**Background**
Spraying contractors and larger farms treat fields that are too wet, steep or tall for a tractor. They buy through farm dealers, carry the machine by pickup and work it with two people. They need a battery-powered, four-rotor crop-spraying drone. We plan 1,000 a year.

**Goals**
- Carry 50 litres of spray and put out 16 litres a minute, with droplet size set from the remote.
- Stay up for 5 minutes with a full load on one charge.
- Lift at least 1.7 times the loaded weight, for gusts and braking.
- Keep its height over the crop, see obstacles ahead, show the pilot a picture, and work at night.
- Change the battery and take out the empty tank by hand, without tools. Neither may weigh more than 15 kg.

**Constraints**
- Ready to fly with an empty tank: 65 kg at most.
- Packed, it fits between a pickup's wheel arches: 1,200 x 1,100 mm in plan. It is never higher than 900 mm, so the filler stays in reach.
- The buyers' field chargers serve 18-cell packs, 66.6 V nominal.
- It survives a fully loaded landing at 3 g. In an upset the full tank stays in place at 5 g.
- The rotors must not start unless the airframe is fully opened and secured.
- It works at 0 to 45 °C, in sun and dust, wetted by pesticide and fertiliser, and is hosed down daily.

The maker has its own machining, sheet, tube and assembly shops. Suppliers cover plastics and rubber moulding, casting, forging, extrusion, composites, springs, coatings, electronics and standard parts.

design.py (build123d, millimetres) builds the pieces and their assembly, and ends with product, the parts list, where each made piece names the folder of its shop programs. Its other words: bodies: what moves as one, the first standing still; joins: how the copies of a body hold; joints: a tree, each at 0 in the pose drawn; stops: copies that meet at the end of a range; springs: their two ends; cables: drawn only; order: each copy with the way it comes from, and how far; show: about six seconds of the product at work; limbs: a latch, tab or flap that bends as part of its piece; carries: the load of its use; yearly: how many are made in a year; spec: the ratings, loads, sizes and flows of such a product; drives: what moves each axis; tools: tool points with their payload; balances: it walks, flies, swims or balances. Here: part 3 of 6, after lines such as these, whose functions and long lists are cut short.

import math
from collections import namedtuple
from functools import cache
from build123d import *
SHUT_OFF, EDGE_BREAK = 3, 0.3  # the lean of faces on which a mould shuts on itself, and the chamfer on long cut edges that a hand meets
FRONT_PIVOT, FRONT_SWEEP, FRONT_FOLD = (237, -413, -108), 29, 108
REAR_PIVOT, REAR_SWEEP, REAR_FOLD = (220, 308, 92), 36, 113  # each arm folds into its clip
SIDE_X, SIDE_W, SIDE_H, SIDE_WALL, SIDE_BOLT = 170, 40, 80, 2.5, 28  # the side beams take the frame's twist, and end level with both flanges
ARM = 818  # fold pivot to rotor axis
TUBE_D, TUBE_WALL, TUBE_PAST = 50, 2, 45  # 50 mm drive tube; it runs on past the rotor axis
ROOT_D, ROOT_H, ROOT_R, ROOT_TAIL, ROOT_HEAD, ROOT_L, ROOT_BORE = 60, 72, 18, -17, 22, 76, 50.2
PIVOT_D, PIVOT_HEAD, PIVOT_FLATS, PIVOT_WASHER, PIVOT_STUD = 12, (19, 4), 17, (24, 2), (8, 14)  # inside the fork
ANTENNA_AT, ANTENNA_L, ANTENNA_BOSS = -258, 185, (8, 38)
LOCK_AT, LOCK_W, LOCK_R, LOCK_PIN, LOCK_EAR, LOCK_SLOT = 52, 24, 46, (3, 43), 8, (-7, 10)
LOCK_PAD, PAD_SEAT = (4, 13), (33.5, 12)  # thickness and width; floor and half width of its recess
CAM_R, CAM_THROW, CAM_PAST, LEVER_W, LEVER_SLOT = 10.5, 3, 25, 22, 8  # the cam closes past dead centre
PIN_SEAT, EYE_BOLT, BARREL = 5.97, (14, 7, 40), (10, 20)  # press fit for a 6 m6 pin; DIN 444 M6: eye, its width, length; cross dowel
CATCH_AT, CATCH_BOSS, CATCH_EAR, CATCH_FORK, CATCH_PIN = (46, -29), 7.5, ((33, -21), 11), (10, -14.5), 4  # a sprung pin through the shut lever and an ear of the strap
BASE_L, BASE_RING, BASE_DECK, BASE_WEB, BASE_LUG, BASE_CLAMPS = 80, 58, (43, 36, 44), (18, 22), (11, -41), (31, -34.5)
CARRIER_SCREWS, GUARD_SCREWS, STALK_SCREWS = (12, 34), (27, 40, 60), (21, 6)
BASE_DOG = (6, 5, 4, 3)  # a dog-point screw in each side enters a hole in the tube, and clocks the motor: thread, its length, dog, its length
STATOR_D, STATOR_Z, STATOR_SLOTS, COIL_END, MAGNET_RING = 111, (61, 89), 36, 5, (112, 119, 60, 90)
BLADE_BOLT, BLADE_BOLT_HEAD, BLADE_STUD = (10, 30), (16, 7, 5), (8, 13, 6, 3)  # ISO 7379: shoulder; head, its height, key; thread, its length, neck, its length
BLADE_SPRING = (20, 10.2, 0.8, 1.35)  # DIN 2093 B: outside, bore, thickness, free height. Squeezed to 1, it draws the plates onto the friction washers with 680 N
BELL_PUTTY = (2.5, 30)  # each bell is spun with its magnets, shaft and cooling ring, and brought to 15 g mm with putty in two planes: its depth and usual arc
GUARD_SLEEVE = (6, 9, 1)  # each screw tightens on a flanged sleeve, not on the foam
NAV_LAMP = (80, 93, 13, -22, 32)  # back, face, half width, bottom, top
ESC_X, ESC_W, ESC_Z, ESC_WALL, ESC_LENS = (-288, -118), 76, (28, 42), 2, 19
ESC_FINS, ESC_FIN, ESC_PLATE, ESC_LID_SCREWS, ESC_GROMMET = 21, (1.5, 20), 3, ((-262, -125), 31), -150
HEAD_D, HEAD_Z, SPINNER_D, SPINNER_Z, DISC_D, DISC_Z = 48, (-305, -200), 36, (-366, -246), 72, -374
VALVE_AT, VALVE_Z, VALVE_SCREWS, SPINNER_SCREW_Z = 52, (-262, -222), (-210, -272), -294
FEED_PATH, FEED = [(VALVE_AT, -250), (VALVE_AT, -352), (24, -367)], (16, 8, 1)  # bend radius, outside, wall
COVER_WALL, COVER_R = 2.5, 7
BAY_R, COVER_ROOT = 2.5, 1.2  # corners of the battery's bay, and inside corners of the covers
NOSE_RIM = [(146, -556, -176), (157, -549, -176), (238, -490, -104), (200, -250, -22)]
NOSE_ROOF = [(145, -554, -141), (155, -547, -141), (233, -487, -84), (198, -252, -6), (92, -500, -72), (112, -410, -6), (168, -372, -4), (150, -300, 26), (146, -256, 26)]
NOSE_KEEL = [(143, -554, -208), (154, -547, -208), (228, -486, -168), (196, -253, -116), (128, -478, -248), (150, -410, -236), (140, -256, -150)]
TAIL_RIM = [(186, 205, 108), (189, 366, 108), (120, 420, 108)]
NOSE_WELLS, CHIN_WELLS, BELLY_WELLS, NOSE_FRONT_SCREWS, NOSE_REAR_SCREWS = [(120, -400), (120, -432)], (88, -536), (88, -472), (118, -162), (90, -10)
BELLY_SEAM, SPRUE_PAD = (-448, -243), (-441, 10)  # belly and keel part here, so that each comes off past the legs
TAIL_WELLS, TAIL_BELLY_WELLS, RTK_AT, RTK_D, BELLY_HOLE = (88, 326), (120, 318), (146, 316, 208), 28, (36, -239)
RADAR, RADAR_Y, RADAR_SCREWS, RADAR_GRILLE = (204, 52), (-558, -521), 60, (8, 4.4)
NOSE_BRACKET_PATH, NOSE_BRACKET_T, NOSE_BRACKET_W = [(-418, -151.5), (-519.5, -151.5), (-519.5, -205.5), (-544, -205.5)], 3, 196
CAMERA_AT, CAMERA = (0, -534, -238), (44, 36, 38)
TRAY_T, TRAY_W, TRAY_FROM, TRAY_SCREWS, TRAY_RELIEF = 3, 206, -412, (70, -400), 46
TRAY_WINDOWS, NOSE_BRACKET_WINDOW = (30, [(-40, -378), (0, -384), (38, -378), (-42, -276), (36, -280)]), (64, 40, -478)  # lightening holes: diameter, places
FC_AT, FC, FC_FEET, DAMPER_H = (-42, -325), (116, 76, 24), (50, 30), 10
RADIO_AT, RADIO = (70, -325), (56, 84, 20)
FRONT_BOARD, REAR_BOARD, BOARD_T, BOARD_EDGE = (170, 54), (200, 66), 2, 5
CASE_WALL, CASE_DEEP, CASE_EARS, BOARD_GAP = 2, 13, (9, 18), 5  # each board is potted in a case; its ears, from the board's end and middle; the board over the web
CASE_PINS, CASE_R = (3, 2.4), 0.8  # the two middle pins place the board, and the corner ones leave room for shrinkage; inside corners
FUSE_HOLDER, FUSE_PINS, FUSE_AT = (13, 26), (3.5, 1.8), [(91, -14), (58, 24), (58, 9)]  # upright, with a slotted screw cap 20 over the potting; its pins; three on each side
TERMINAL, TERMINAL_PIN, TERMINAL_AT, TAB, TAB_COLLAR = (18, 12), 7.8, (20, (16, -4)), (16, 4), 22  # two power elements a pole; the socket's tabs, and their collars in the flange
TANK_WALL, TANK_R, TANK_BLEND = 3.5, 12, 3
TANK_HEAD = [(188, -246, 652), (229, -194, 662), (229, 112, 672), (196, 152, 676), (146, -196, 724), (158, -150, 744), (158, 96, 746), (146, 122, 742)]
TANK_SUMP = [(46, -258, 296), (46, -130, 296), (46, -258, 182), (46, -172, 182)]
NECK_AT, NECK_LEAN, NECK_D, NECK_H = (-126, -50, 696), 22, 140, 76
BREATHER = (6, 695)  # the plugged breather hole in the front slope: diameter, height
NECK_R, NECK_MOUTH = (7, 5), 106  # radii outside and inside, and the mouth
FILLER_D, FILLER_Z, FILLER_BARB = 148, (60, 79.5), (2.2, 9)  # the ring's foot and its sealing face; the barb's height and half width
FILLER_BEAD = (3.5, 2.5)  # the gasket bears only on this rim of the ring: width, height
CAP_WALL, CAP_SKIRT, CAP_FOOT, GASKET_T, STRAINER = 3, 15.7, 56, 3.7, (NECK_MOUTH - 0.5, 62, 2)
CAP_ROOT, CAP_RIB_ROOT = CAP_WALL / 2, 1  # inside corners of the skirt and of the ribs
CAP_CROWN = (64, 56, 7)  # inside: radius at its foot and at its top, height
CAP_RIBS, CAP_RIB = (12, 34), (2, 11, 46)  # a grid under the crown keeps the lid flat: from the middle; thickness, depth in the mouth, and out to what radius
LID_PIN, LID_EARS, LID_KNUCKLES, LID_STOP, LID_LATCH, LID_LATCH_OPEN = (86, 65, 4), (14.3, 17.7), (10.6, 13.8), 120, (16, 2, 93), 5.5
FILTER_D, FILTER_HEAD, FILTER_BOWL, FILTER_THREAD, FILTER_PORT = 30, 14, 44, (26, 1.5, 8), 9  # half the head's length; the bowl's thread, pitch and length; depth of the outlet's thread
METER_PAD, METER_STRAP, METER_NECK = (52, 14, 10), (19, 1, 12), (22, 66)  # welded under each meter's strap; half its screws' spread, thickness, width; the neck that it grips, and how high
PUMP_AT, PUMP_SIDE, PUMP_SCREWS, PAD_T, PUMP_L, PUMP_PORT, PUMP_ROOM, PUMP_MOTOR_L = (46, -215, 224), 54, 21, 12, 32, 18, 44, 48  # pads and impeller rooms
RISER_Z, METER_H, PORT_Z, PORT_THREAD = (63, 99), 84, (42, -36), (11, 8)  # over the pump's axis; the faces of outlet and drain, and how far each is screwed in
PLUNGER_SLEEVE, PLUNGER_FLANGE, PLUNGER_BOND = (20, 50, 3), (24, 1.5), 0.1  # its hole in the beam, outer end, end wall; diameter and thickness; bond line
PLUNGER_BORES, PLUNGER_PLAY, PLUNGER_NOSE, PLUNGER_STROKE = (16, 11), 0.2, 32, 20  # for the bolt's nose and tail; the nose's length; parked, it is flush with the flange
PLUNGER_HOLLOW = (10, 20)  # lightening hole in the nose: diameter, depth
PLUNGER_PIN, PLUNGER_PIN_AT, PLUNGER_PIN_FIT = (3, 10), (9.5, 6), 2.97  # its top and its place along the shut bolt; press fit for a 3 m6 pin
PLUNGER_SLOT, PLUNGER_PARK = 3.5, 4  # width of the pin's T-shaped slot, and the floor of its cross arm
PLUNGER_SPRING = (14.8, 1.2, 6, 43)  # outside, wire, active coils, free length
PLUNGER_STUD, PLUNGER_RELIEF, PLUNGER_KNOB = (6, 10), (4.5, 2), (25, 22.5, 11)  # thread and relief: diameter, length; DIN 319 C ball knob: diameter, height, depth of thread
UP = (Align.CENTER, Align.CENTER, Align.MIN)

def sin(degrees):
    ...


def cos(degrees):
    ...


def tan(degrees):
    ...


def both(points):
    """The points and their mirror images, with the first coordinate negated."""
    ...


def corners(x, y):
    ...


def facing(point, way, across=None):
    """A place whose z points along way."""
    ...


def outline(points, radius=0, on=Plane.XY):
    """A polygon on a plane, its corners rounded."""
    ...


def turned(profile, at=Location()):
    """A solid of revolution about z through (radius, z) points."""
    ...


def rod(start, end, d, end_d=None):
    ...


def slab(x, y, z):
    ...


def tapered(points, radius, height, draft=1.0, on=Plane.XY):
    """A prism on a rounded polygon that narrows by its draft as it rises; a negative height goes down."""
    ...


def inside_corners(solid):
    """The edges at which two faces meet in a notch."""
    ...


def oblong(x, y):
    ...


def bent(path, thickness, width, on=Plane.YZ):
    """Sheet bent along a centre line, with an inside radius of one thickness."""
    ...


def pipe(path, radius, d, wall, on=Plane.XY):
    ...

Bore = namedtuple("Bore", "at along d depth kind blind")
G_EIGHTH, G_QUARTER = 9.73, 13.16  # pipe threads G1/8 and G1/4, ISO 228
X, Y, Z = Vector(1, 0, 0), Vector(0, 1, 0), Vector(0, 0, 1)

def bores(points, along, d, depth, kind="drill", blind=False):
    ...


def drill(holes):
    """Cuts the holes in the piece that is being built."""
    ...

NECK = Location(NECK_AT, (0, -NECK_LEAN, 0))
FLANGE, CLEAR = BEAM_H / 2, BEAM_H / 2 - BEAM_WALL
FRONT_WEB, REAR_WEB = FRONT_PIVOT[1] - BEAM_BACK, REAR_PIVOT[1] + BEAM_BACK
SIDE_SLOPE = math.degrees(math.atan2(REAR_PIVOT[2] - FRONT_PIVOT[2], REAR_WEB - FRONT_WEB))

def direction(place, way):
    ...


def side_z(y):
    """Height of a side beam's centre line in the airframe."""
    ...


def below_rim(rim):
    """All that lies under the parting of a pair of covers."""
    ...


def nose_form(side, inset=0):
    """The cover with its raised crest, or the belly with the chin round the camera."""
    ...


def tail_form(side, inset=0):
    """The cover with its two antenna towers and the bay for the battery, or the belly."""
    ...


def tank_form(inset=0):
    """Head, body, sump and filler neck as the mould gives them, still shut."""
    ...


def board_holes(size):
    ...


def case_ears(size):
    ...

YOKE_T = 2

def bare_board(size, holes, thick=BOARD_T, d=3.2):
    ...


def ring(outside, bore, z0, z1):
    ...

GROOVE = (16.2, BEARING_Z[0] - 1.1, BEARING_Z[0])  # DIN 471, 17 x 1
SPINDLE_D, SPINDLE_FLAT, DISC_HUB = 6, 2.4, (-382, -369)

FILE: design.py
def make_feed_pipe():
    with BuildPart() as feed:
        add(pipe(FEED_PATH, *FEED, Plane.XZ))
    return feed.part


# ================================================================ Covers and what they hide

FRONT_UNDER, REAR_UNDER, REAR_OVER = FRONT_PIVOT[2] - FLANGE, REAR_PIVOT[2] - FLANGE, REAR_PIVOT[2] + FLANGE
BRACKET_UNDER, CHIN_SEAT = (NOSE_BRACKET_PATH[k][1] - NOSE_BRACKET_T / 2 for k in (0, -1))
WELLS = {"Nose belly": both([(*CHIN_WELLS, CHIN_SEAT, -1), (*BELLY_WELLS, BRACKET_UNDER, -1)]), "Nose keel": both([(*p, FRONT_UNDER, -1) for p in NOSE_WELLS]),
         "Tail cover": both([(*TAIL_WELLS, REAR_OVER, 1)]), "Tail belly": both([(*TAIL_BELLY_WELLS, REAR_UNDER, -1)]), "Nose cover": []}


def well(x, y, seat, way):
    """A column from a cover to its seat on the frame, and the screw's well in it; way: 1 if the cover lies above."""
    at, r = facing((x, y, seat), (0, 0, way)), 1.7 if seat in (BRACKET_UNDER, CHIN_SEAT) else 2.2
    return turned([(0, 0), (6.6, 0), (9, 140), (0, 140)], at), turned([(0, -1), (r, -1), (r + 0.1, COVER_WALL), (4.5, COVER_WALL), (6.9, 140), (0, 140)], at)


def past_seam(way):
    """All that lies behind the belly's seam, or with -1 before it."""
    y, low = BELLY_SEAM
    points = [(y - way * (0.2 + (z - low) * tan(1)), z) for z in (-320, 30)] + [(y + way * 300, z) for z in (30, -320)]
    return Solid.extrude(outline(points, on=Plane.YZ.offset(-300)), (600, 0, 0))


def radar_window():
    with BuildPart() as window:
        with BuildSketch(Plane.XZ.offset(-RADAR_Y[0] + 8)):
            with Locations((0, NOSE_RIM[0][2])):
                SlotOverall(RADAR[0] + 1, RADAR[1] + 1)
        extrude(amount=-17)
    return window.part


def cover_notches(name):
    """Openings that reach the rim of a cover."""
    up = lambda x, y, z, height: tapered(oblong(x, y), 3, height, 3, Plane.XY.offset(z))
    if name == "Nose cover":
        return [up((s * 190, s * 270), (-480, -366), -130, 68) for s in (1, -1)]
    if name == "Nose belly":
        return [up((s * 172, s * 270), (-480, -358), -40, -113) for s in (1, -1)]
    if name == "Nose keel":
        forks = [up((s * 172, s * 270), (-480, -358), -40, -113) + up((s * 172, s * 270), (-470, -378), -140, -130) for s in (1, -1)]
        return [*forks, tapered(oblong((-240, 240), (-272, -220)), 0, -119, 3)]
    columns = [well(*w)[0] for w in WELLS[name]]
    if name == "Tail cover":
        over_beams = [(y, side_z(y) + (SIDE_H / 2 + 2) / cos(SIDE_SLOPE)) for y in (REAR_WEB, 190)] + [(190, 100), (REAR_WEB, 100)]
        return [up((-230, 230), (REAR_WEB - 4, 356), 100, REAR_OVER + 4 - 100) + Solid.extrude(outline(over_beams, on=Plane.YZ.offset(-220)), (440, 0, 0)) - columns]
    mounts = [up((s * 158, s * 230), (250, 340), 60, -50) for s in (1, -1)]
    return [up((-230, 230), (150, 358), 120, REAR_UNDER - 2 - 120) + up((-230, 230), (150, 280), 120, -110) + mounts - columns]


def cover_ends(name):
    """What lies past the steep edges of the nose's shells."""
    return {"Nose cover": [radar_window()], "Nose belly": [radar_window(), past_seam(1)], "Nose keel": [past_seam(-1)]}.get(name, [])


def cover_windows(name):
    """Openings along the pull."""
    if name == "Nose belly":
        return [tapered(oblong((-33, 33), (-549, -509)), 4, -70, -1, Plane.XY.offset(-203))]
    return [rod((x, y, z - 5), (x, y, z + 1), 12.2) for x, y, z in both([RTK_AT]) if name == "Tail cover"]


def cover_shape(name):
    form, rim = (nose_form, NOSE_RIM) if name.startswith("Nose") else (tail_form, TAIL_RIM)
    return form, rim, 1 if name.endswith("cover") else -1


@cache
def cover_moulding(name):
    form, rim, side = cover_shape(name)
    wells = [well(*w) for w in WELLS[name]]
    with BuildPart() as cover:
        add(form(side))
        add(below_rim(rim), mode=Mode.SUBTRACT if side > 0 else Mode.INTERSECT)
        add(form(side, COVER_WALL).cut(*(column for column, _ in wells)) if wells else form(side, COVER_WALL), mode=Mode.SUBTRACT)
        fillet(inside_corners(cover.part), COVER_ROOT)
        if name == "Nose keel":
            add(rod((0, SPRUE_PAD[0], BELLY_SEAM[1] + 3), (0, SPRUE_PAD[0], BELLY_SEAM[1]), SPRUE_PAD[1], SPRUE_PAD[1] - 0.4))
        for opening in cover_notches(name) + cover_ends(name) + cover_windows(name) + [hole for _, hole in wells]:
            add(opening, mode=Mode.SUBTRACT)
    return cover.part


def on_facet(low, high, x, z, inward):
    """The point at x and z of a facet through two points of the side view, and the way into it."""
    slope = (high[1] - low[1]) / (high[2] - low[2])
    return Vector(x, low[1] + slope * (z - low[2]), z), Vector(0, 1, -slope).normalized() * inward


NOSE_HOLES = [Bore(*on_facet(NOSE_RIM[k], NOSE_ROOF[k], s * x, z, inward), d, COVER_WALL + 0.5, "drill", False)
              for s in (1, -1) for k, (x, z), inward, d in ((0, NOSE_FRONT_SCREWS, 1, 4.3), (-1, NOSE_REAR_SCREWS, -1, 3.4))]
BELLY_HOLES = [Bore(*on_facet(NOSE_KEEL[4], NOSE_KEEL[5], *BELLY_HOLE, -1), 22, COVER_WALL + 0.5, "drill", False)]


def make_nose_cover():
    with BuildPart() as cover:
        add(cover_moulding("Nose cover"))
        drill(NOSE_HOLES)
    return cover.part


def make_nose_belly():
    return cover_moulding("Nose belly")


def make_nose_keel():
    with BuildPart() as keel:
        add(cover_moulding("Nose keel"))
        drill(BELLY_HOLES)
    return keel.part


def make_tail_cover():
    return cover_moulding("Tail cover")


def make_tail_belly():
    return cover_moulding("Tail belly")


NOSE_BRACKET_HOLES = (bores(both([(70, FRONT_PIVOT[1] - 18, FRONT_UNDER - 3)]), Z, 4.3, 3.5) + bores(both([(RADAR_SCREWS, RADAR_Y[1] + 3, NOSE_RIM[0][2])]), -Y, 4.3, 3.5)
                      + bores([(0, RADAR_Y[1] + 3, NOSE_RIM[0][2])], -Y, 20, 3.5) + bores([w[:3] for w in WELLS["Nose belly"]], Z, 3, 3.5, "tap") + bores(both([(10, CAMERA_AT[1], CHIN_SEAT)]), Z, 3, 3.5, "tap")
                      + bores(both([(*NOSE_BRACKET_WINDOW[1:], BRACKET_UNDER)]), Z, NOSE_BRACKET_WINDOW[0], 3.5))


def make_nose_bracket():
    """Carries the forward radar and the camera ahead of the crossbeam."""
    with BuildPart() as bracket:
        add(bent(NOSE_BRACKET_PATH, NOSE_BRACKET_T, NOSE_BRACKET_W))
        drill(NOSE_BRACKET_HOLES)
    return bracket.part


CAMERA_DROP, CAMERA_YOKE_W = CHIN_SEAT - CAMERA_AT[2], 18
CAMERA_YOKE_LINE = [(CAMERA[0] / 2 + 1, -CAMERA_DROP - 9), (CAMERA[0] / 2 + 1, -1), (-CAMERA[0] / 2 - 1, -1), (-CAMERA[0] / 2 - 1, -CAMERA_DROP - 9)]
CAMERA_YOKE_HOLES = bores(both([(10, 0, -YOKE_T)]), Z, 3.4, YOKE_T + 0.5) + [hole for s in (1, -1) for hole in bores([(s * (CAMERA[0] / 2 + YOKE_T), 0, -CAMERA_DROP)], -s * X, 4.3, YOKE_T + 0.5)]


def make_camera_yoke():
    with BuildPart() as yoke:
        add(bent(CAMERA_YOKE_LINE, YOKE_T, CAMERA_YOKE_W, Plane.XZ))
        drill(CAMERA_YOKE_HOLES)
    return yoke.part


TRAY_Z = FRONT_PIVOT[2] + FLANGE + TRAY_T
DAMPERS = [(FC_AT[0] + x, FC_AT[1] + y) for x, y in corners(*FC_FEET)]
RADIO_SCREWS = [(RADIO_AT[0], RADIO_AT[1] + s * (RADIO[1] / 2 + 5)) for s in (1, -1)]


def tray_line():
    """Flat on the crossbeam, then up inside the nose cover's back."""
    hole = NOSE_HOLES[1]
    middle, up = hole.at + hole.along * (COVER_WALL + TRAY_T / 2), hole.along.cross(X)
    low = middle + up * ((TRAY_Z - TRAY_T / 2 - middle.Z) / up.Z)
    return [(TRAY_FROM, low.Z), (low.Y, low.Z), tuple(middle + up * 9)[1:]]


TRAY_HOLES = (bores(both([(*TRAY_SCREWS, TRAY_Z)]), -Z, 4.3, TRAY_T + 0.5) + bores([(*p, TRAY_Z) for p in DAMPERS + RADIO_SCREWS], -Z, 3, TRAY_T + 0.5, "tap")
              + [Bore(h.at + h.along * COVER_WALL, h.along, 3, TRAY_T + 0.5, "tap", False) for h in NOSE_HOLES[1::2]]
              + bores([(FC_AT[0] + x, FC_AT[1], TRAY_Z) for x in (-27, 27)] + [(*RADIO_AT, TRAY_Z)], -Z, TRAY_RELIEF, TRAY_T + 0.5)
              + bores([(x, y, TRAY_Z) for x, y in TRAY_WINDOWS[1]], -Z, TRAY_WINDOWS[0], TRAY_T + 0.5))


def make_avionics_tray():
    with BuildPart() as tray:
        add(bent(tray_line(), TRAY_T, TRAY_W))
        drill(TRAY_HOLES)
    return tray.part


def make_front_board():
    return bare_board(FRONT_BOARD, board_holes(FRONT_BOARD))


def make_power_board():
    with BuildPart() as board:
        add(bare_board(REAR_BOARD, board_holes(REAR_BOARD)))
        drill(bores(TERMINALS, Z, TERMINAL_PIN + 0.2, BOARD_T + 0.5) + bores([(x + s * FUSE_PINS[0], y) for x, y in FUSES for s in (1, -1)], Z, FUSE_PINS[1] + 0.2, BOARD_T + 0.5))
    return board.part


def case_room(size):
    """Round a board, from the case's floor up."""
    room = tapered(corners(size[0] / 2 + 0.5, size[1] / 2 + 0.5), 0, CASE_WALL - CASE_DEEP, 1, Plane.XY.offset(CASE_DEEP))
    return room.fillet(CASE_R, room.edges().sort_by(Axis.Z)[:8])


def case_bosses(size):
    post = lambda r: turned([(0, 1), (2.3, 1), (2.2, BOARD_GAP), (r, BOARD_GAP), (r - 0.05, BOARD_GAP + 2.5), (r - 0.5, BOARD_GAP + 3), (0, BOARD_GAP + 3)])
    return [Pos(x, y) * post(CASE_PINS[x != 0] / 2) for x, y in board_holes(size)]


def board_case(size):
    """An open case in which a board is potted, with six posts that it lies on, each with a pin for one of its holes, and four ears."""
    with BuildPart() as case:
        add(tapered(corners(size[0] / 2 + 0.3 + CASE_WALL, size[1] / 2 + 0.3 + CASE_WALL), 3, CASE_DEEP, 1))
        add([tapered(oblong((x - 8 - math.copysign(1, x) * 2, x + 8 - math.copysign(1, x) * 2), (y - 6, y + 6)), 3, 3, 2) for x, y in case_ears(size)])
        add(case_room(size), mode=Mode.SUBTRACT)
        add(case_bosses(size))
        add([rod((x, y, 0), (x, y, 3), 4.3, 4.5) for x, y in case_ears(size)], mode=Mode.SUBTRACT)
    return case.part


def make_front_board_case():
    return board_case(FRONT_BOARD)


def make_power_board_case():
    return board_case(REAR_BOARD)


TERMINALS, FUSES = both([(TERMINAL_AT[0], z) for z in TERMINAL_AT[1]]), both(FUSE_AT)
BOOT_WALL, BOOT_H, BOOT_Y = 1.5, 15, (TERMINAL_AT[1][1] - TERMINAL[0] / 2 - 1, CLEAR)


def boot_form():
    half = TERMINAL[0] / 2 + BOOT_WALL
    form = tapered(oblong((-half, half), (BOOT_Y[0] - BOOT_WALL, BOOT_Y[1] + 5)), 1, BOOT_H + BOOT_WALL, 1)
    return form.split(Plane((0, BOOT_Y[1], 0), z_dir=(0, cos(SHUT_OFF), sin(SHUT_OFF))), Keep.BOTTOM)


def boot_room():
    half = TERMINAL[0] / 2 - 0.1
    return tapered(oblong((-half, half), (BOOT_Y[0], BOOT_Y[1] + 10)), 0.8, BOOT_H, 1)


def make_terminal_boot():
    """A rubber hood over one pole's terminals, tab and screws; it stands on the potting, and ends on the socket's collar."""
    with BuildPart() as boot:
        add(boot_form())
        add(boot_room(), mode=Mode.SUBTRACT)
    return boot.part


# ================================================================ Tank and pumps

OUTLET_D, OUTLET_HOLE = 20, 22  # in the pad, and in the tank's wall
PUMPS = [facing((s * PUMP_AT[0], *PUMP_AT[1:]), X * s, Y * s) for s in (1, -1)]
SUMP_FRONT = facing((0, TANK_SUMP[0][1], PUMP_AT[2] + 10), -Y, X)
TANK_HOLES = [hole for pad in (*PUMPS, SUMP_FRONT) for hole in bores([pad.position], direction(pad, -Z), OUTLET_HOLE, TANK_WALL + 1)]
TANK_HOLES += [Bore(*on_facet(TANK_HEAD[0], TANK_HEAD[4], 0, BREATHER[1], 1), BREATHER[0], TANK_WALL + 1, "drill", False)]


def make_tank():
    with BuildPart() as tank:
        add(tank_form())
        add(tank_form(TANK_WALL), mode=Mode.SUBTRACT)
        add(NECK * rod((0, 0, NECK_H - 8), (0, 0, NECK_H + 1), NECK_MOUTH), mode=Mode.SUBTRACT)
        drill(TANK_HOLES)
    return tank.part


PLUNGER_MOUTH, PLUNGER_END, PLUNGER_SEAT = -PLUNGER_FLANGE[1], PLUNGER_SLEEVE[1], PLUNGER_SLEEVE[1] - PLUNGER_SLEEVE[2]
PLUNGER_TIP = PLUNGER_MOUTH - PLUNGER_STROKE
PLUNGER_STEP, PLUNGER_TRAVEL = PLUNGER_TIP + PLUNGER_NOSE, PLUNGER_STROKE + PLUNGER_SLOT - PLUNGER_PIN[0]
PLUNGER_HOLES = bores([(0, (PLUNGER_BORES[0] - PLUNGER_PLAY) / 2, PLUNGER_PIN_AT[1])], -Y, PLUNGER_PIN_FIT, PLUNGER_BORES[0] + 0.5, "ream")


def tank_bolt_profile():
    (nose, tail), stud, end = ((d - PLUNGER_PLAY) / 2 for d in PLUNGER_BORES), PLUNGER_STUD[0] / 2, PLUNGER_END + PLUNGER_STUD[1]
    hollow, floor = PLUNGER_HOLLOW[0] / 2, PLUNGER_TIP + PLUNGER_HOLLOW[1]
    return [(0, end), (stud - 0.7, end), (stud, end - 0.7), (stud, PLUNGER_END), (tail - 0.5, PLUNGER_END), (tail, PLUNGER_END - 0.5), (tail, PLUNGER_STEP),
            (nose - EDGE_BREAK, PLUNGER_STEP), (nose, PLUNGER_STEP - EDGE_BREAK), (nose, PLUNGER_TIP + 1), (nose - 1, PLUNGER_TIP),
            (hollow, PLUNGER_TIP), (hollow, floor), (0, floor + hollow / tan(59))]


def make_tank_bolt():
    """Its nose stands over the pocket's lower wall, and holds the tank down."""
    with BuildPart() as bolt:
        with BuildSketch(Plane.XZ):
            add(outline(tank_bolt_profile()))
            add(outline(oblong((PLUNGER_RELIEF[0] / 2, PLUNGER_STUD[0]), (PLUNGER_END, PLUNGER_END + PLUNGER_RELIEF[1]))), mode=Mode.SUBTRACT)
        revolve()
        drill(PLUNGER_HOLES)
    return bolt.part


def bolt_sleeve_profile():
    r, flange, (nose, tail) = PLUNGER_SLEEVE[0] / 2 - PLUNGER_BOND, PLUNGER_FLANGE[0] / 2, (d / 2 for d in PLUNGER_BORES)
    return [(tail, PLUNGER_END), (r - 1, PLUNGER_END), (r, PLUNGER_END - 1), (r, 0), (flange, 0), (flange, PLUNGER_MOUTH + 0.7), (flange - 1.5, PLUNGER_MOUTH),
            (nose + 0.5, PLUNGER_MOUTH), (nose, PLUNGER_MOUTH + 0.5), (nose, PLUNGER_SEAT), (tail, PLUNGER_SEAT)]


def bolt_slot_face():
    """Seen from above: x along the sleeve."""
    shut, back = PLUNGER_PIN_AT[1] - 0.3, PLUNGER_PIN_AT[1] + (PLUNGER_STROKE + PLUNGER_TRAVEL) / 2
    with BuildSketch() as slot:
        with Locations(((shut + back) / 2, 0)):
            SlotCenterToCenter(back - shut, PLUNGER_SLOT)
        with Locations((back, 0)):
            Rectangle(PLUNGER_SLOT, 2 * PLUNGER_SLEEVE[0])
    return slot.sketch.face()


def make_tank_bolt_sleeve():
    """Bonded through both walls of the side beam, flange inboard and slot up. Drawn back and twisted either way, the bolt parks with its pin in the slot's cross arm."""
    with BuildPart() as sleeve:
        add(turned(bolt_sleeve_profile()))
        extrude(Plane.ZX.offset(PLUNGER_PARK) * bolt_slot_face(), PLUNGER_SLEEVE[0], dir=Y, mode=Mode.SUBTRACT)
    return sleeve.part


def make_tank_bolt_spring():
    outside, wire, _, _ = PLUNGER_SPRING
    return ring(outside, outside - 2 * wire, 0, PLUNGER_SEAT - PLUNGER_STEP)


MOUTH_Z = FILLER_Z[1]
FILLER_ROOM = [(0, FILLER_Z[0]), (NECK_D / 2 + 0.8, FILLER_Z[0]), (NECK_D / 2 + 0.5, NECK_H - 1), (NECK_D / 2 - 0.5, NECK_H), (NECK_MOUTH / 2 + 0.1, NECK_H), (NECK_MOUTH / 2, MOUTH_Z), (0, MOUTH_Z)]
CAP_UNDER = MOUTH_Z + FILLER_BEAD[1] + GASKET_T
CAP_RIM, CAP_TOP, CAP_R, CAP_HOOK = CAP_UNDER - CAP_SKIRT, CAP_UNDER + CAP_WALL, FILLER_D / 2 + 4, FILLER_Z[0] - 0.1
FILLER_HOLES = [hole for s in (1, -1) for hole in bores([(LID_PIN[0], s * LID_EARS[1], LID_PIN[1])], -s * Y, LID_PIN[2] - 0.1, 4)]
LATCH_BEVEL = 0.15  # at the tongue's root; its inner edges are bevelled more toward the foot, so that the mould parts on a slope there
LATCH_EDGE, KNUCKLE_EDGE = CAP_R + LATCH_BEVEL + (CAP_UNDER - CAP_FOOT) * tan(SHUT_OFF), CAP_R + 1 + (CAP_RIM - CAP_FOOT) * tan(SHUT_OFF)
CAP_HOLES = [hole for s in (1, -1) for hole in bores([(LID_PIN[0], s * LID_KNUCKLES[1], LID_PIN[1])], -s * Y, LID_PIN[2] + 0.3, 4)]


def filler_moulding():
    r, foot, (barb, half) = FILLER_D / 2, Plane.XY.offset(FILLER_Z[0]), FILLER_BARB
    inner, crest = r - 0.8 - FILLER_BEAD[0], MOUTH_Z + FILLER_BEAD[1]
    with BuildPart() as filler:
        add(turned([(0, FILLER_Z[0]), (r, FILLER_Z[0]), (r - 0.3, crest - 0.5), (r - 0.8, crest), (inner, crest), (inner - 0.5, MOUTH_Z), (0, MOUTH_Z)]))
        add([tapered(oblong((r - 4, LID_PIN[0] + 12), (s * LID_EARS[0], s * LID_EARS[1])), 0.5, CAP_RIM - FILLER_Z[0] - 0.5, 1, foot) for s in (1, -1)])
        loft([outline(oblong((-r - out, 2 - r), (less - half, half - less)), on=foot.offset(up)) for up, out, less in ((0, barb, 0), (1, barb - 0.05, 0.05), (10, -0.9, 0.3))], ruled=True)
        add(turned(FILLER_ROOM), mode=Mode.SUBTRACT)
    return filler.part


def make_filler_ring():
    """Welded on the neck: a raised rim to seal on, two ears for the lid's hinge, and a barb for its latch."""
    with BuildPart() as filler:
        add(filler_moulding())
        drill(FILLER_HOLES)
    return filler.part


def cap_notch():
    """The skirt is cut away beside the latch."""
    half = LID_LATCH[0] + 4
    return tapered(oblong((-LATCH_EDGE, -66), (-half, half)), 0, CAP_UNDER - CAP_FOOT, SHUT_OFF, Plane.XY.offset(CAP_FOOT))


def cap_window():
    """The mould reaches through here to the hook's back."""
    def at(up):
        half, more = FILLER_BARB[1] + 1.5, up * tan(SHUT_OFF)
        return outline(oblong((-CAP_R - 0.5 - up * tan(0.6), more - FILLER_D / 2 - 0.3), (-half - more, half + more)), on=Plane.XY.offset(CAP_HOOK + up)).outer_wire()
    return Solid.make_loft([at(0), at(CAP_TOP + 2 - CAP_HOOK)], ruled=True)


def cap_ribs():
    """They run from wall to wall of the crown, keep the strainer on its seat, and reach down into it. The cells between them have round corners."""
    (brim, top, high), (t, deep, reach) = CAP_CROWN, CAP_RIB
    roof, keeper = CAP_UNDER + high, MOUTH_Z + STRAINER_RIM + 0.4
    lines = sorted(s * at for at in (*CAP_RIBS, brim + 5) for s in (1, -1))
    spans = [(a + t / 2, b - t / 2) for a, b in zip(lines, lines[1:])]
    cells = [tapered(oblong(x, y), 0, -high - deep - 1, -0.6, Plane.XY.offset(roof)) for x in spans for y in spans]
    with BuildPart() as ribs:
        add(turned([(6, roof + 1), (top, roof + 1), (brim + 0.7, CAP_UNDER + 0.3), (brim - 3, keeper), (reach + 3, keeper), (reach - 6, CAP_UNDER - deep), (6, CAP_UNDER - deep)]))
        add([cell.fillet(CAP_RIB_ROOT, cell.edges().sort_by(Axis.Z)[4:]) for cell in cells], mode=Mode.SUBTRACT)
    return ribs.part


def cap_moulding():
    brim, top, high = CAP_CROWN
    r, foot, (half, t, reach), (x, _, _) = CAP_R, Plane.XY.offset(CAP_FOOT), LID_LATCH, LID_PIN
    with BuildPart() as cap:
        add(turned([(4, CAP_UNDER + high), (top, CAP_UNDER + high), (brim, CAP_UNDER), (r - 3.2, CAP_UNDER), (r - 3, CAP_RIM), (r, CAP_RIM), (r - 0.3, CAP_TOP - 2), (r - 2.3, CAP_TOP),
                    (brim + 1.2, CAP_TOP), (top + 1.2, CAP_TOP + high), (4, CAP_TOP + high)]))
        fillet(inside_corners(cap.part), CAP_ROOT)
        add(cap_ribs())
        add(cap_notch(), mode=Mode.SUBTRACT)
        for low, high in (LID_KNUCKLES, [-y for y in LID_KNUCKLES[::-1]]):
            loft([outline(oblong(span, (low + less, high - less)), on=Plane.XY.offset(z)) for z, span, less in
                  ((CAP_FOOT, (KNUCKLE_EDGE, x + 5), 0), (CAP_RIM, (r + 1, x + 4.7), 0.2))], ruled=True)
            loft([outline(oblong(span, (low + less, high - less)), on=Plane.XY.offset(z)) for z, span, less in
                  ((CAP_RIM, (r - 2.5, x + 4.7), 0.2), (CAP_TOP - 2.5, (r - 2.5, r + 1), 0.4))], ruled=True)
        tongue = lambda back, y, bevel: [(x, s * v) for s in (1, -1) for x, v in ((-back, y - bevel), (-back - bevel, y), (-back - t, y))[::s]]
        loft([outline(tongue(r + 0.5, half, LATCH_EDGE - r - 0.5), on=foot), outline(tongue(r, half - 0.4, LATCH_BEVEL), on=Plane.XY.offset(CAP_UNDER))], ruled=True)
        add(tapered(oblong((-r - t, 8 - r), (0.4 - half, half - 0.4)), 0, CAP_WALL, 1, Plane.XY.offset(CAP_UNDER)))
        add(tapered(oblong((-reach, -r - 1), (1 - half, half - 1)), 2, t, 2, foot))  # the thumb tab
        add(tapered(oblong((-r - 1, -FILLER_D / 2 - 0.5), (-FILLER_BARB[1] - 1, FILLER_BARB[1] + 1)), 0, CAP_FOOT - CAP_HOOK, 2, Plane.XY.offset(CAP_HOOK)))  # the hook
        add(cap_window(), mode=Mode.SUBTRACT)
    return cap.part


def make_tank_cap():
    """A hinged lid with a ribbed crown; its latch springs under the ring's barb and keeps the gasket squeezed."""
    with BuildPart() as cap:
        add(cap_moulding())
        drill(CAP_HOLES)
    return cap.part


# Soft closed-cell EPDM sponge, 20 to 35 kPa at a quarter of squeeze. It presses with 50 to 85 N; midway between hinge and latch it stays squeezed by 30 %, and by about 25 % once the lid has crept.
GASKET, GASKET_FREE, STRAINER_RIM = (150, 130), 6, 1.6


def make_cap_gasket():
    return ring(*GASKET, 0, GASKET_FREE)


def make_strainer():
    d, depth, wall = STRAINER
    r, floor = d / 2, MOUTH_Z - depth
    with BuildPart() as basket:
        add(turned([(0, floor), (r - 14, floor), (r, MOUTH_Z), (r + 4.8, MOUTH_Z), (r + 4.9, MOUTH_Z + STRAINER_RIM), (r - wall + 0.3, MOUTH_Z + STRAINER_RIM), (r - 14 - wall + 0.4, floor + wall), (0, floor + wall)]))
        with BuildSketch(Plane.XY.offset(floor)):
            with PolarLocations(24, 20):
                SlotOverall(18, 2)
        extrude(amount=wall, mode=Mode.SUBTRACT)
    return basket.part


PUMP_RING = (25.6, 31.2, 1.5)  # groove for an O-ring 26 x 2
PAD_HOLES = bores([(x, y, PAD_T) for x, y in corners(PUMP_SCREWS, PUMP_SCREWS)], -Z, 3.1, 9.8, blind=True)


def pad_face():
    return outline(corners(PUMP_SIDE / 2, PUMP_SIDE / 2), 6)


def make_tank_pad():
    """Welded to the sump; a pump or the payload hub is screwed to it."""
    with BuildPart() as pad:
        with BuildSketch():
            add(pad_face())
            Circle(OUTLET_D / 2, mode=Mode.SUBTRACT)
        extrude(amount=PAD_T)
        add(ring(PUMP_RING[1], PUMP_RING[0], PAD_T - PUMP_RING[2], PAD_T), mode=Mode.SUBTRACT)
        drill(PAD_HOLES)
    return pad.part


METER_PAD_HOLES = bores(both([(METER_STRAP[0], 0, METER_PAD[2])]), -Z, 3.1, METER_PAD[2] + 0.5)


def make_meter_pad():
    """Welded to the tank's front wall. The meter is strapped to it just under its outlet, so that a pull on the hose doesn't reach the riser."""
    with BuildPart() as pad:
        Box(*METER_PAD, align=UP)
        drill(METER_PAD_HOLES)
    return pad.part


PUMP_MID, PUMP_TOP, PUMP_EAR, PORT_BOSS = PAD_T + PUMP_PORT, PAD_T + PUMP_L, 4.8, (10, 8)
SPIGOT_GROOVE = (40.8, PUMP_TOP - 3.3, PUMP_TOP - 0.7)  # for an O-ring 40 x 2 on the motor's spigot


def pump_ports():
    """The outlet and the drain, as they are cored."""
    return [turned([(0, 19), (4.9, 19), (5.4, PORT_Z[0]), (0, PORT_Z[0])], facing((0, 0, PUMP_MID), Y)),
            turned([(0, 19), (3.8, 19), (4.1, -PORT_Z[1]), (0, -PORT_Z[1])], facing((0, 0, PUMP_MID), -Y))]


PUMP_HOLES = bores([(0, PORT_Z[0], PUMP_MID)], -Y, G_QUARTER, PORT_THREAD[0] + 2, "tap", True) + bores([(0, PORT_Z[1], PUMP_MID)], Y, G_EIGHTH, PORT_THREAD[1] + 1.5, "tap", True)


PUMP_ROOT = 1.75  # where the chamber's floor meets its wall

def pump_moulding():
    r = PUMP_ROOM / 2
    barrel = lambda radius, at: turned([(0, PAD_T), (radius - 0.35, PAD_T), (radius, PUMP_MID), (radius - 0.3, PUMP_TOP), (0, PUMP_TOP)], Pos(*at))
    with BuildPart() as housing:
        add(barrel(r + 3.6, (0, 0)))
        add([barrel(PUMP_EAR, at) for at in corners(PUMP_SCREWS, PUMP_SCREWS)])
        add([turned([(0, r), (boss, r), (boss, abs(face) - 0.3), (0, abs(face))], facing((0, 0, PUMP_MID), Y * face)) for boss, face in zip(PORT_BOSS, PORT_Z)])
        room = turned([(0, PAD_T), (OUTLET_D / 2, PAD_T), (OUTLET_D / 2 + 0.1, PAD_T + 3), (r - 0.5, PAD_T + 3), (r, PUMP_TOP), (0, PUMP_TOP)])
        add(room.fillet(PUMP_ROOT, [room.edges().filter_by(GeomType.CIRCLE).sort_by(SortBy.RADIUS)[-2]]), mode=Mode.SUBTRACT)
        add([turned([(0, PAD_T), (2.35, PAD_T), (2.1, PUMP_MID), (2.35, PUMP_TOP), (0, PUMP_TOP)], Pos(*at)) for at in corners(PUMP_SCREWS, PUMP_SCREWS)], mode=Mode.SUBTRACT)
        add(pump_ports(), mode=Mode.SUBTRACT)
    return housing.part


def make_pump_housing():
    with BuildPart() as housing:
        add(pump_moulding())
        drill(PUMP_HOLES)
    return housing.part


IMPELLER_Z = (PAD_T + 5, PUMP_TOP - 7.5, PUMP_TOP - 5)  # vane tips, back plate's two faces
IMPELLER_D, IMPELLER_HUB, IMPELLER_ROOT = 41, IMPELLER_Z[1] - 10, 1


def make_impeller():
    (low, plate, high), r = IMPELLER_Z, IMPELLER_D / 2
    with BuildPart() as impeller:
        add(turned([(0, IMPELLER_HUB), (5.2, IMPELLER_HUB), (5.5, plate), (r + 2, plate), (r + 2, high), (0, high)]))
        vane = tapered(oblong((7.5, 19.5), (-4.2, -2)), 0.5, low - plate, 1, Plane.XY.offset(plate))
        add([Rot(0, 0, 60 * k) * vane for k in range(6)])
        fillet(inside_corners(impeller.part), IMPELLER_ROOT)
        add(rod((0, 0, high), (0, 0, low), IMPELLER_D, IMPELLER_D - 1), mode=Mode.INTERSECT)  # the roots run out at the rim
        with BuildSketch(Plane.XY.offset(plate - 8)):
            Circle(SPINDLE_D / 2 + 0.02)
            split(bisect_by=Plane.YZ.offset(SPINDLE_FLAT + 0.02), keep=Keep.BOTTOM)
        extrude(amount=12, taper=-0.6, mode=Mode.SUBTRACT)
        add(rod((0, 0, low), (0, 0, high), 3.3), mode=Mode.SUBTRACT)
    return impeller.part


# ================================================================ Bought parts

CAP_HEAD = {3: (5.5, 2.5), 4: (7, 3), 5: (8.5, 4), 6: (10, 5)}  # ISO 4762: head, key
BUTTON_HEAD = {3: (5.7, 1.65, 2), 4: (7.6, 2.2, 2.5), 5: (9.5, 2.75, 3), 6: (10.5, 3.3, 4)}  # ISO 7380: head, height, key
M5_WASHER, M8_WASHER, M10_WASHER = (10, 5.3, 0, 1), (16, 8.4, 0, 1.6), (20, 10.5, 0, 2)  # ISO 7089: outside, bore, from, to


def socket_head(profile, key, top, depth):
    with BuildPart() as screw:
        add(turned(profile))
        with BuildSketch(Plane.XY.offset(top)):
            RegularPolygon(key / 2, 6, major_radius=False)
        extrude(amount=-depth, mode=Mode.SUBTRACT)
    return screw.part


@cache
def make_cap_screw(d, length):
    head, key = CAP_HEAD[d]
    return socket_head([(0, -length), (0.38 * d, -length), (d / 2, 0.12 * d - length), (d / 2, 0), (head / 2, 0), (head / 2, 0.9 * d), (head / 2 - 0.1 * d, d), (0, d)], key, d, 0.55 * d)


@cache
def make_button_screw(d, length):
    head, high, key = BUTTON_HEAD[d]
    return socket_head([(0, -length), (0.38 * d, -length), (d / 2, 0.12 * d - length), (d / 2, 0), (head / 2, 0), (head / 2, 0.15 * high), (0.45 * head, 0.45 * high), (0.62 * key + 0.2, high), (0, high)], key, high, 0.7 * high)


@cache
def make_tapping_screw(d, length):
    with BuildPart() as screw:
        add(turned([(0, -length), (0.1 * d, -length), (d / 2, 0.8 * d - length), (d / 2, 0), (0.95 * d, 0), (0.95 * d, 0.48 * d), (0.62 * d, 0.83 * d), (0, 0.83 * d)]))
        with BuildSketch(Plane.XY.offset(0.83 * d)):
            Rectangle(d, 0.2 * d)
            Rectangle(0.2 * d, d)
        extrude(amount=-0.4 * d, mode=Mode.SUBTRACT)
    return screw.part


def make_set_screw(d, length):
    return socket_head([(0, -length), (0.38 * d, -length), (d / 2, 0.12 * d - length), (d / 2, 0), (0, 0)], d / 2, 0, 0.5 * d)


@cache
def make_lock_nut(d):
    flats, hexagon, high = {4: (7, 3.2, 5), 5: (8, 4.7, 6.2), 6: (10, 5.2, 7), 8: (13, 6.8, 9.2)}[d]
    with BuildPart() as nut:
        with BuildSketch():
            RegularPolygon(flats / 2, 6, major_radius=False)
        extrude(amount=hexagon)
        Cylinder(0.47 * flats, high, align=UP)
        Cylinder(d / 2, high, align=UP, mode=Mode.SUBTRACT)
    return nut.part


TERMINAL_HOLES = bores([(0, 0, TERMINAL[1])], -Z, 6, 10, "tap")


def make_dog_screw():
    d, length, dog, reach = BASE_DOG
    return socket_head([(0, -length - reach), (dog / 2, -length - reach), (dog / 2, -length), (d / 2, -length), (d / 2, 0), (0, 0)], d / 2, 0, 0.5 * d)


def make_catch_sleeve():
    """The fixed part of an index plunger, screwed into one prong of the lever."""
    prong = (LEVER_W - CATCH_FORK[0]) / 2
    with BuildPart() as sleeve:
        with BuildSketch():
            RegularPolygon(4, 6, major_radius=False)
        extrude(amount=10)
        add(rod((0, 0, -prong), (0, 0, 0), 6))
        add(turned([(0, -prong), (CATCH_PIN / 2 + 0.05, -prong), (CATCH_PIN / 2 + 0.05, 3), (1.3, 3), (1.3, 10), (0, 10)]), mode=Mode.SUBTRACT)
    return sleeve.part


def make_catch_pin():
    """Pin and knob; its spring is inside the sleeve."""
    r, tip = CATCH_PIN / 2, (CATCH_FORK[0] - LEVER_W) / 2 - CATCH_PIN
    with BuildPart() as pin:
        add(turned([(0, tip), (r - 0.6, tip), (r, tip + 0.6), (r, 3 - CATCH_PIN), (1.25, 3 - CATCH_PIN), (1.25, 10), (4, 10), (4, 14), (6, 16), (6, 19), (5, 20), (0, 20)]))
    return pin.part


def make_lock_pad():
    with BuildPart() as pad:
        add(slab((PAD_SEAT[0] - LOCK_PAD[0], PAD_SEAT[0]), (-LOCK_PAD[1] / 2, LOCK_PAD[1] / 2), (-LOCK_W / 2, LOCK_W / 2)))
    return pad.part


def make_terminal():
    with BuildPart() as terminal:
        extrude(outline(corners(TERMINAL[0] / 2, TERMINAL[0] / 2), 1), TERMINAL[1])
        add(rod((0, 0, -BOARD_T), (0, 0, 0), TERMINAL_PIN))
        drill(TERMINAL_HOLES)
    return terminal.part


def make_fuse_holder():
    """Sealed at its foot; the cap is turned with a coin and brings the fuse out."""
    r, high = FUSE_HOLDER[0] / 2, FUSE_HOLDER[1]
    with BuildPart() as holder:
        add(turned([(0, 0), (r, 0), (r, high - 7), (r - 1, high - 7), (r - 1, high - 6), (r, high - 6), (r, high - 0.5), (r - 0.5, high), (0, high)]))
        add(slab((-r, r), (-0.8, 0.8), (high - 2, high)), mode=Mode.SUBTRACT)
        add([rod((s * FUSE_PINS[0], 0, -BOARD_T), (s * FUSE_PINS[0], 0, 0), FUSE_PINS[1]) for s in (1, -1)])
    return holder.part


def potting(size, terminals=(), fuses=()):
    """Poured to the case's rim; only sockets, terminals, fuse holders and the tall parts stand out of it."""
    with BuildPart() as resin:
        add(case_room(size))
        add(case_bosses(size), mode=Mode.SUBTRACT)
        extrude(outline(corners(size[0] / 2, size[1] / 2), on=Plane.XY.offset(BOARD_GAP)), BOARD_T, mode=Mode.SUBTRACT)
        for at in terminals:
            extrude(Pos(*at, BOARD_GAP + BOARD_T) * outline(corners(TERMINAL[0] / 2, TERMINAL[0] / 2), 1), TERMINAL[1], mode=Mode.SUBTRACT)
        for at in fuses:
            add(rod((*at, BOARD_GAP + BOARD_T), (*at, CASE_DEEP), FUSE_HOLDER[0]), mode=Mode.SUBTRACT)
    return resin.part


def make_motor_plug():
    """A mated pair, along z."""
    with BuildPart() as pair:
        with BuildSketch():
            SlotOverall(28, 14)
        extrude(amount=19, both=True)
        with BuildSketch():
            SlotOverall(30, 16)
        extrude(amount=5, both=True)
        Cylinder(5, 40, mode=Mode.SUBTRACT)
    return pair.part


ALONG_BOWL = Location((0, 0, FILTER_D / 2), (0, 90, 0))  # in a filter, whose z runs up from the pump's outlet and x outward


def make_filter_head():
    """The liquid goes into the bowl by the lower way, and comes back by the upper."""
    r, (seat, _, deep), low, high = FILTER_D / 2, FILTER_THREAD, FILTER_D / 2 - 5.5, FILTER_D / 2 + 4
    with BuildPart() as head:
        add(turned([(0, -FILTER_HEAD), (r - 3, -FILTER_HEAD), (r - 0.5, 2.5 - FILTER_HEAD), (r - 0.5, FILTER_HEAD + deep), (0, FILTER_HEAD + deep)], ALONG_BOWL))
        add([rod((0, 0, 0), (0, 0, FILTER_D), 20), rod((0, 0, -PORT_THREAD[0]), (0, 0, 0), G_QUARTER)])
        add(ALONG_BOWL * rod((0, 0, FILTER_HEAD), (0, 0, FILTER_HEAD + deep), seat), mode=Mode.SUBTRACT)
        for way in (rod((0, 0, -PORT_THREAD[0]), (0, 0, low), 8), rod((-4.5, 0, low), (FILTER_HEAD, 0, low), 8.4), rod((-4.5, 0, high), (FILTER_HEAD, 0, high), 8.4),
                    rod((0, 0, high), (0, 0, FILTER_D), 8), rod((0, 0, FILTER_D - FILTER_PORT), (0, 0, FILTER_D), G_QUARTER)):
            add(way, mode=Mode.SUBTRACT)
    return head.part


def make_filter_bowl():
    """A ribbed cup; the screen and the O-ring, which come out with it, are not drawn"""
    r, (seat, _, deep), end = FILTER_D / 2, FILTER_THREAD, FILTER_HEAD + FILTER_BOWL
    with BuildPart() as bowl:
        add(turned([(seat / 2 - 2, FILTER_HEAD), (seat / 2, FILTER_HEAD), (seat / 2, FILTER_HEAD + deep), (r - 1.5, FILTER_HEAD + deep), (r - 1.5, end - 2), (r - 3.5, end), (0, end), (0, end - 2.5), (seat / 2 - 2, end - 2.5)], ALONG_BOWL))
        add([ALONG_BOWL * Rot(0, 0, 45 * k) * slab((r - 2, r), (-1, 1), (end - 22, end - 3)) for k in range(8)])
    return bowl.part


def make_meter_strap():
    """z out from the pad, y along the meter."""
    (spread, t, width), r = METER_STRAP, METER_NECK[0] / 2
    with BuildPart() as strap:
        with BuildSketch(Plane.XZ):
            add(outline(oblong((-spread - 6, spread + 6), (0, t))))
            for radius, mode in ((r + t, Mode.ADD), (r, Mode.SUBTRACT)):
                Rectangle(2 * radius, r, align=(Align.CENTER, Align.MIN), mode=mode)
                with Locations((0, r)):
                    Circle(radius, mode=mode)
            Rectangle(4 * spread, r, align=(Align.CENTER, Align.MAX), mode=Mode.SUBTRACT)
        extrude(amount=width / 2, both=True)
        drill(bores(both([(spread, 0, t)]), -Z, 4.3, t + 0.5))
    return strap.part


def make_mould_plug():
    """Spin-welded into the hole that the mould's breather leaves in the tank."""
    r = BREATHER[0] / 2
    with BuildPart() as plug:
        add(turned([(0, -TANK_WALL), (r, -TANK_WALL), (r, 0), (r + 2, 0), (r + 1, 1.5), (0, 1.5)]))
    return plug.part


def make_blade_bolt():
    (d, top), (head, high, key), (stud, length, neck, relief) = BLADE_BOLT, BLADE_BOLT_HEAD, BLADE_STUD
    r = d / 2 - 0.01
    return socket_head([(0, -length), (stud / 2 - 0.8, -length), (stud / 2, 0.8 - length), (stud / 2, -relief), (neck / 2, -relief), (neck / 2, 0), (r, 0), (r, top),
                        (head / 2, top), (head / 2, top + high - 0.7), (head / 2 - 0.7, top + high), (0, top + high)], key, top + high, 0.6 * high)


def make_blade_spring():
    outside, bore, t, high = BLADE_SPRING
    with BuildPart() as spring:
        add(turned([(outside / 2, 0), (outside / 2, t), (bore / 2, high), (bore / 2, high - t)]))
    return spring.part


def bell_putty(radius, ceiling):
    """It lies in a corner inside the bell, where spinning presses it home."""
    deep, arc = BELL_PUTTY
    with BuildPart() as putty:
        with BuildSketch(Plane.XZ):
            add(outline(oblong((radius - deep, radius), (ceiling - deep, ceiling))))
        revolve(revolution_arc=arc)
    return putty.part


def make_circlip():
    r = GROOVE[0] / 2
    with BuildPart() as clip:
        with BuildSketch():
            with Locations((0, 0.46)):
                Circle(r + 1.84)
            with Locations((-3.35, -0.6 * r), (3.35, -0.6 * r)):
                Rectangle(3.4, r + 3.8, align=(Align.CENTER, Align.MAX))
            Circle(r + 3.4, mode=Mode.INTERSECT)
            Circle(r, mode=Mode.SUBTRACT)
            Rectangle(3.3, 20, align=(Align.CENTER, Align.MAX), mode=Mode.SUBTRACT)
        extrude(amount=1)
    return clip.part


def make_dowel(d, length):
    r, lead = d / 2, d / 10
    with BuildPart() as pin:
        add(turned([(0, 0), (r - lead, 0), (r, lead), (r, length - lead), (r - lead, length), (0, length)]))
    return pin.part


def make_eye_bolt():
    with BuildPart() as bolt:
        Cylinder(EYE_BOLT[0] / 2, EYE_BOLT[1])
        add(rod((4, 0, 0), (EYE_BOLT[2], 0, 0), 6))
        Cylinder(3.03, 12, mode=Mode.SUBTRACT)
    return bolt.part


def make_barrel_nut():
    with BuildPart() as nut:
        Cylinder(BARREL[0] / 2 - 0.03, BARREL[1])
        add(rod((-6, 0, 0), (6, 0, 0), 6), mode=Mode.SUBTRACT)
    return nut.part


def arm_tube(rear):
    with BuildPart() as tube:
        add(rod((ROOT_TAIL, 0, 0), (ARM + TUBE_PAST, 0, 0), TUBE_D))
        add(rod((ROOT_TAIL, 0, 0), (ARM + TUBE_PAST, 0, 0), TUBE_D - 2 * TUBE_WALL), mode=Mode.SUBTRACT)
        drill(bores([(0, 0, TUBE_D / 2)], -Z, PIVOT_D + 0.3, TUBE_D + 1) + bores([(ARM + ESC_GROMMET, 0, TUBE_D / 2)], -Z, 20, 8)
              + [hole for s in (1, -1) for hole in bores([(ARM, s * TUBE_D / 2, 0)], -s * Y, BASE_DOG[2] + 0.1, 4)]
              + bores([(ARM + x, 0, -TUBE_D / 2) for x in (0, ANTENNA_AT) if rear], Z, 8, 4))
    return tube.part


def make_front_arm_tube():
    return arm_tube(False)


def make_rear_arm_tube():
    return arm_tube(True)


def make_stator():
    low, high = STATOR_Z
    with BuildPart() as stator:
        with BuildSketch(Plane.XY.offset(low)):
            Circle(STATOR_D / 2)
            with PolarLocations(STATOR_D / 2 - 7, STATOR_SLOTS, 180 / STATOR_SLOTS):
                Rectangle(20, 1.2, mode=Mode.SUBTRACT)
            Circle(22.02, mode=Mode.SUBTRACT)
        extrude(amount=high - low)
        with BuildSketch(Plane.XY.offset(low - COIL_END)):
            with PolarLocations(STATOR_D / 2 - 9.5, STATOR_SLOTS):
                Rectangle(14, 5)
        extrude(amount=high - low + 2 * COIL_END)  # the coils
    return stator.part


def make_magnet_ring():
    bore, outside, low, high = MAGNET_RING
    with BuildPart() as magnets:
        with BuildSketch(Plane.XY.offset(low)):
            Circle(outside / 2 - 0.03)
            Circle(bore / 2, mode=Mode.SUBTRACT)
            with PolarLocations(bore / 2, 42):
                Rectangle(4, 1, mode=Mode.SUBTRACT)
        extrude(amount=high - low)
    return magnets.part


def make_controller_board():
    with BuildPart() as board:
        add(slab((ESC_X[0] + 5, ESC_X[1] - 10), (-26, 26), (37, 38.6)))
        add([slab((x, x + 10), (y, y + 11), (38.6, ESC_Z[1])) for x in range(-255, -170, 15) for y in (-20, 9)])  # MOSFETs, against the sink
        add([rod((-245, y, 34), (-215, y, 34), 7) for y in (-18, -9, 0, 9, 18)])
        add([slab((-281, -276), (y, y + 5), (38.6, 41)) for y in (-14, -2.5, 9)])
    return board.part


def make_grommet(hole, bore, panel):
    r, rim = hole / 2, hole * 0.625
    with BuildPart() as grommet:
        add(turned([(bore / 2, -2), (rim, -2), (rim, 0), (r, 0), (r, panel), (rim, panel), (rim, panel + 1.5), (bore / 2, panel + 1.5)]))
    return grommet.part


def make_guard_sleeve():
    (d, flange, t), length = GUARD_SLEEVE, GUARD_SCREWS[2] - BASE_DECK[0]
    with BuildPart() as sleeve:
        add(turned([(2.1, 0), (flange / 2, 0), (flange / 2, -t), (d / 2, -t), (d / 2, -length), (2.1, -length)]))
    return sleeve.part


HOSE_CLIP = (12, 0.8, 12)  # from the screw to the hose, thickness, width


def make_hose_clip():
    """z out from the wall, y from the screw to the hose, x along the hose."""
    reach, t, width = HOSE_CLIP
    with BuildPart() as clip:
        with BuildSketch(Plane.YZ):
            add(outline(oblong((-6, reach), (0, t))))
            with Locations((reach, 5 + t)):
                Circle(5 + t)
                Circle(5, mode=Mode.SUBTRACT)
        extrude(amount=width / 2, both=True)
        drill(bores([(0, 0, t)], -Z, 5.3, t + 0.5))
    return clip.part


def make_navigation_lamp():
    back, face, half, low, high = NAV_LAMP
    with BuildPart() as lamp:
        extrude(outline(oblong((-half, half), (low + 0.4, high - 0.4)), 9, Plane.YZ.offset(back + 0.4)), face - back)
        fillet(lamp.edges().group_by(Axis.X)[-1], 3)
    return lamp.part


def make_arm_sensor():
    with BuildPart() as sensor:
        with BuildSketch():
            RegularPolygon(4, 6, major_radius=False)
        extrude(amount=4)
        add(rod((0, 0, -6), (0, 0, 7), 6))
    return sensor.part


def make_link_antenna():
    with BuildPart() as antenna:
        add(turned([(0, 9), (4, 9), (4, 0), (6.5, 0), (6.5, -8), (4.5, -12), (4.5, -36), (6, -38), (6, -48), (4.8, -52), (3.8, 2 - ANTENNA_L), (2.5, -ANTENNA_L), (0, -ANTENNA_L)]))
    return antenna.part


def make_satellite_antenna():
    with BuildPart() as antenna:
        add(turned([(0, -10), (6, -10), (6, 0), (RTK_D / 2, 0), (RTK_D / 2 - 1, 56), (RTK_D / 2 - 4, 60), (0, 60)]))
    return antenna.part


def make_panel_nut():
    with BuildPart() as nut:
        with BuildSketch():
            RegularPolygon(7.5, 6, major_radius=False)
            Circle(6, mode=Mode.SUBTRACT)
        extrude(amount=3)
    return nut.part


SPINNER_HOLES = [hole for s in (1, -1) for hole in bores([(0, s * SPINNER_D / 2, SPINNER_SCREW_Z)], -s * Y, 3, 6, "tap")]


def make_atomizer_motor():
    low, high = SPINNER_Z
    with BuildPart() as motor:
        add(turned([(3.05, low), (SPINNER_D / 2 - 2, low), (SPINNER_D / 2, low + 2), (SPINNER_D / 2, high), (0, high), (0, low + 40), (3.05, low + 40)]))
        drill(SPINNER_HOLES)
    return motor.part


def spindle(tip, length):
    """A 6 mm motor shaft with a flat and an M3 hole at its lower end."""
    with BuildPart() as shaft:
        add(rod((0, 0, tip), (0, 0, tip + length), SPINDLE_D))
        add(slab((SPINDLE_FLAT, 4), (-3, 3), (tip, tip + 12)), mode=Mode.SUBTRACT)
        drill(bores([(0, 0, tip)], Z, 3, 8, "tap"))
    return shaft.part


def make_atomizer_spindle():
    return spindle(DISC_HUB[0] + 2, SPINNER_Z[0] + 40 - DISC_HUB[0] - 2.05)
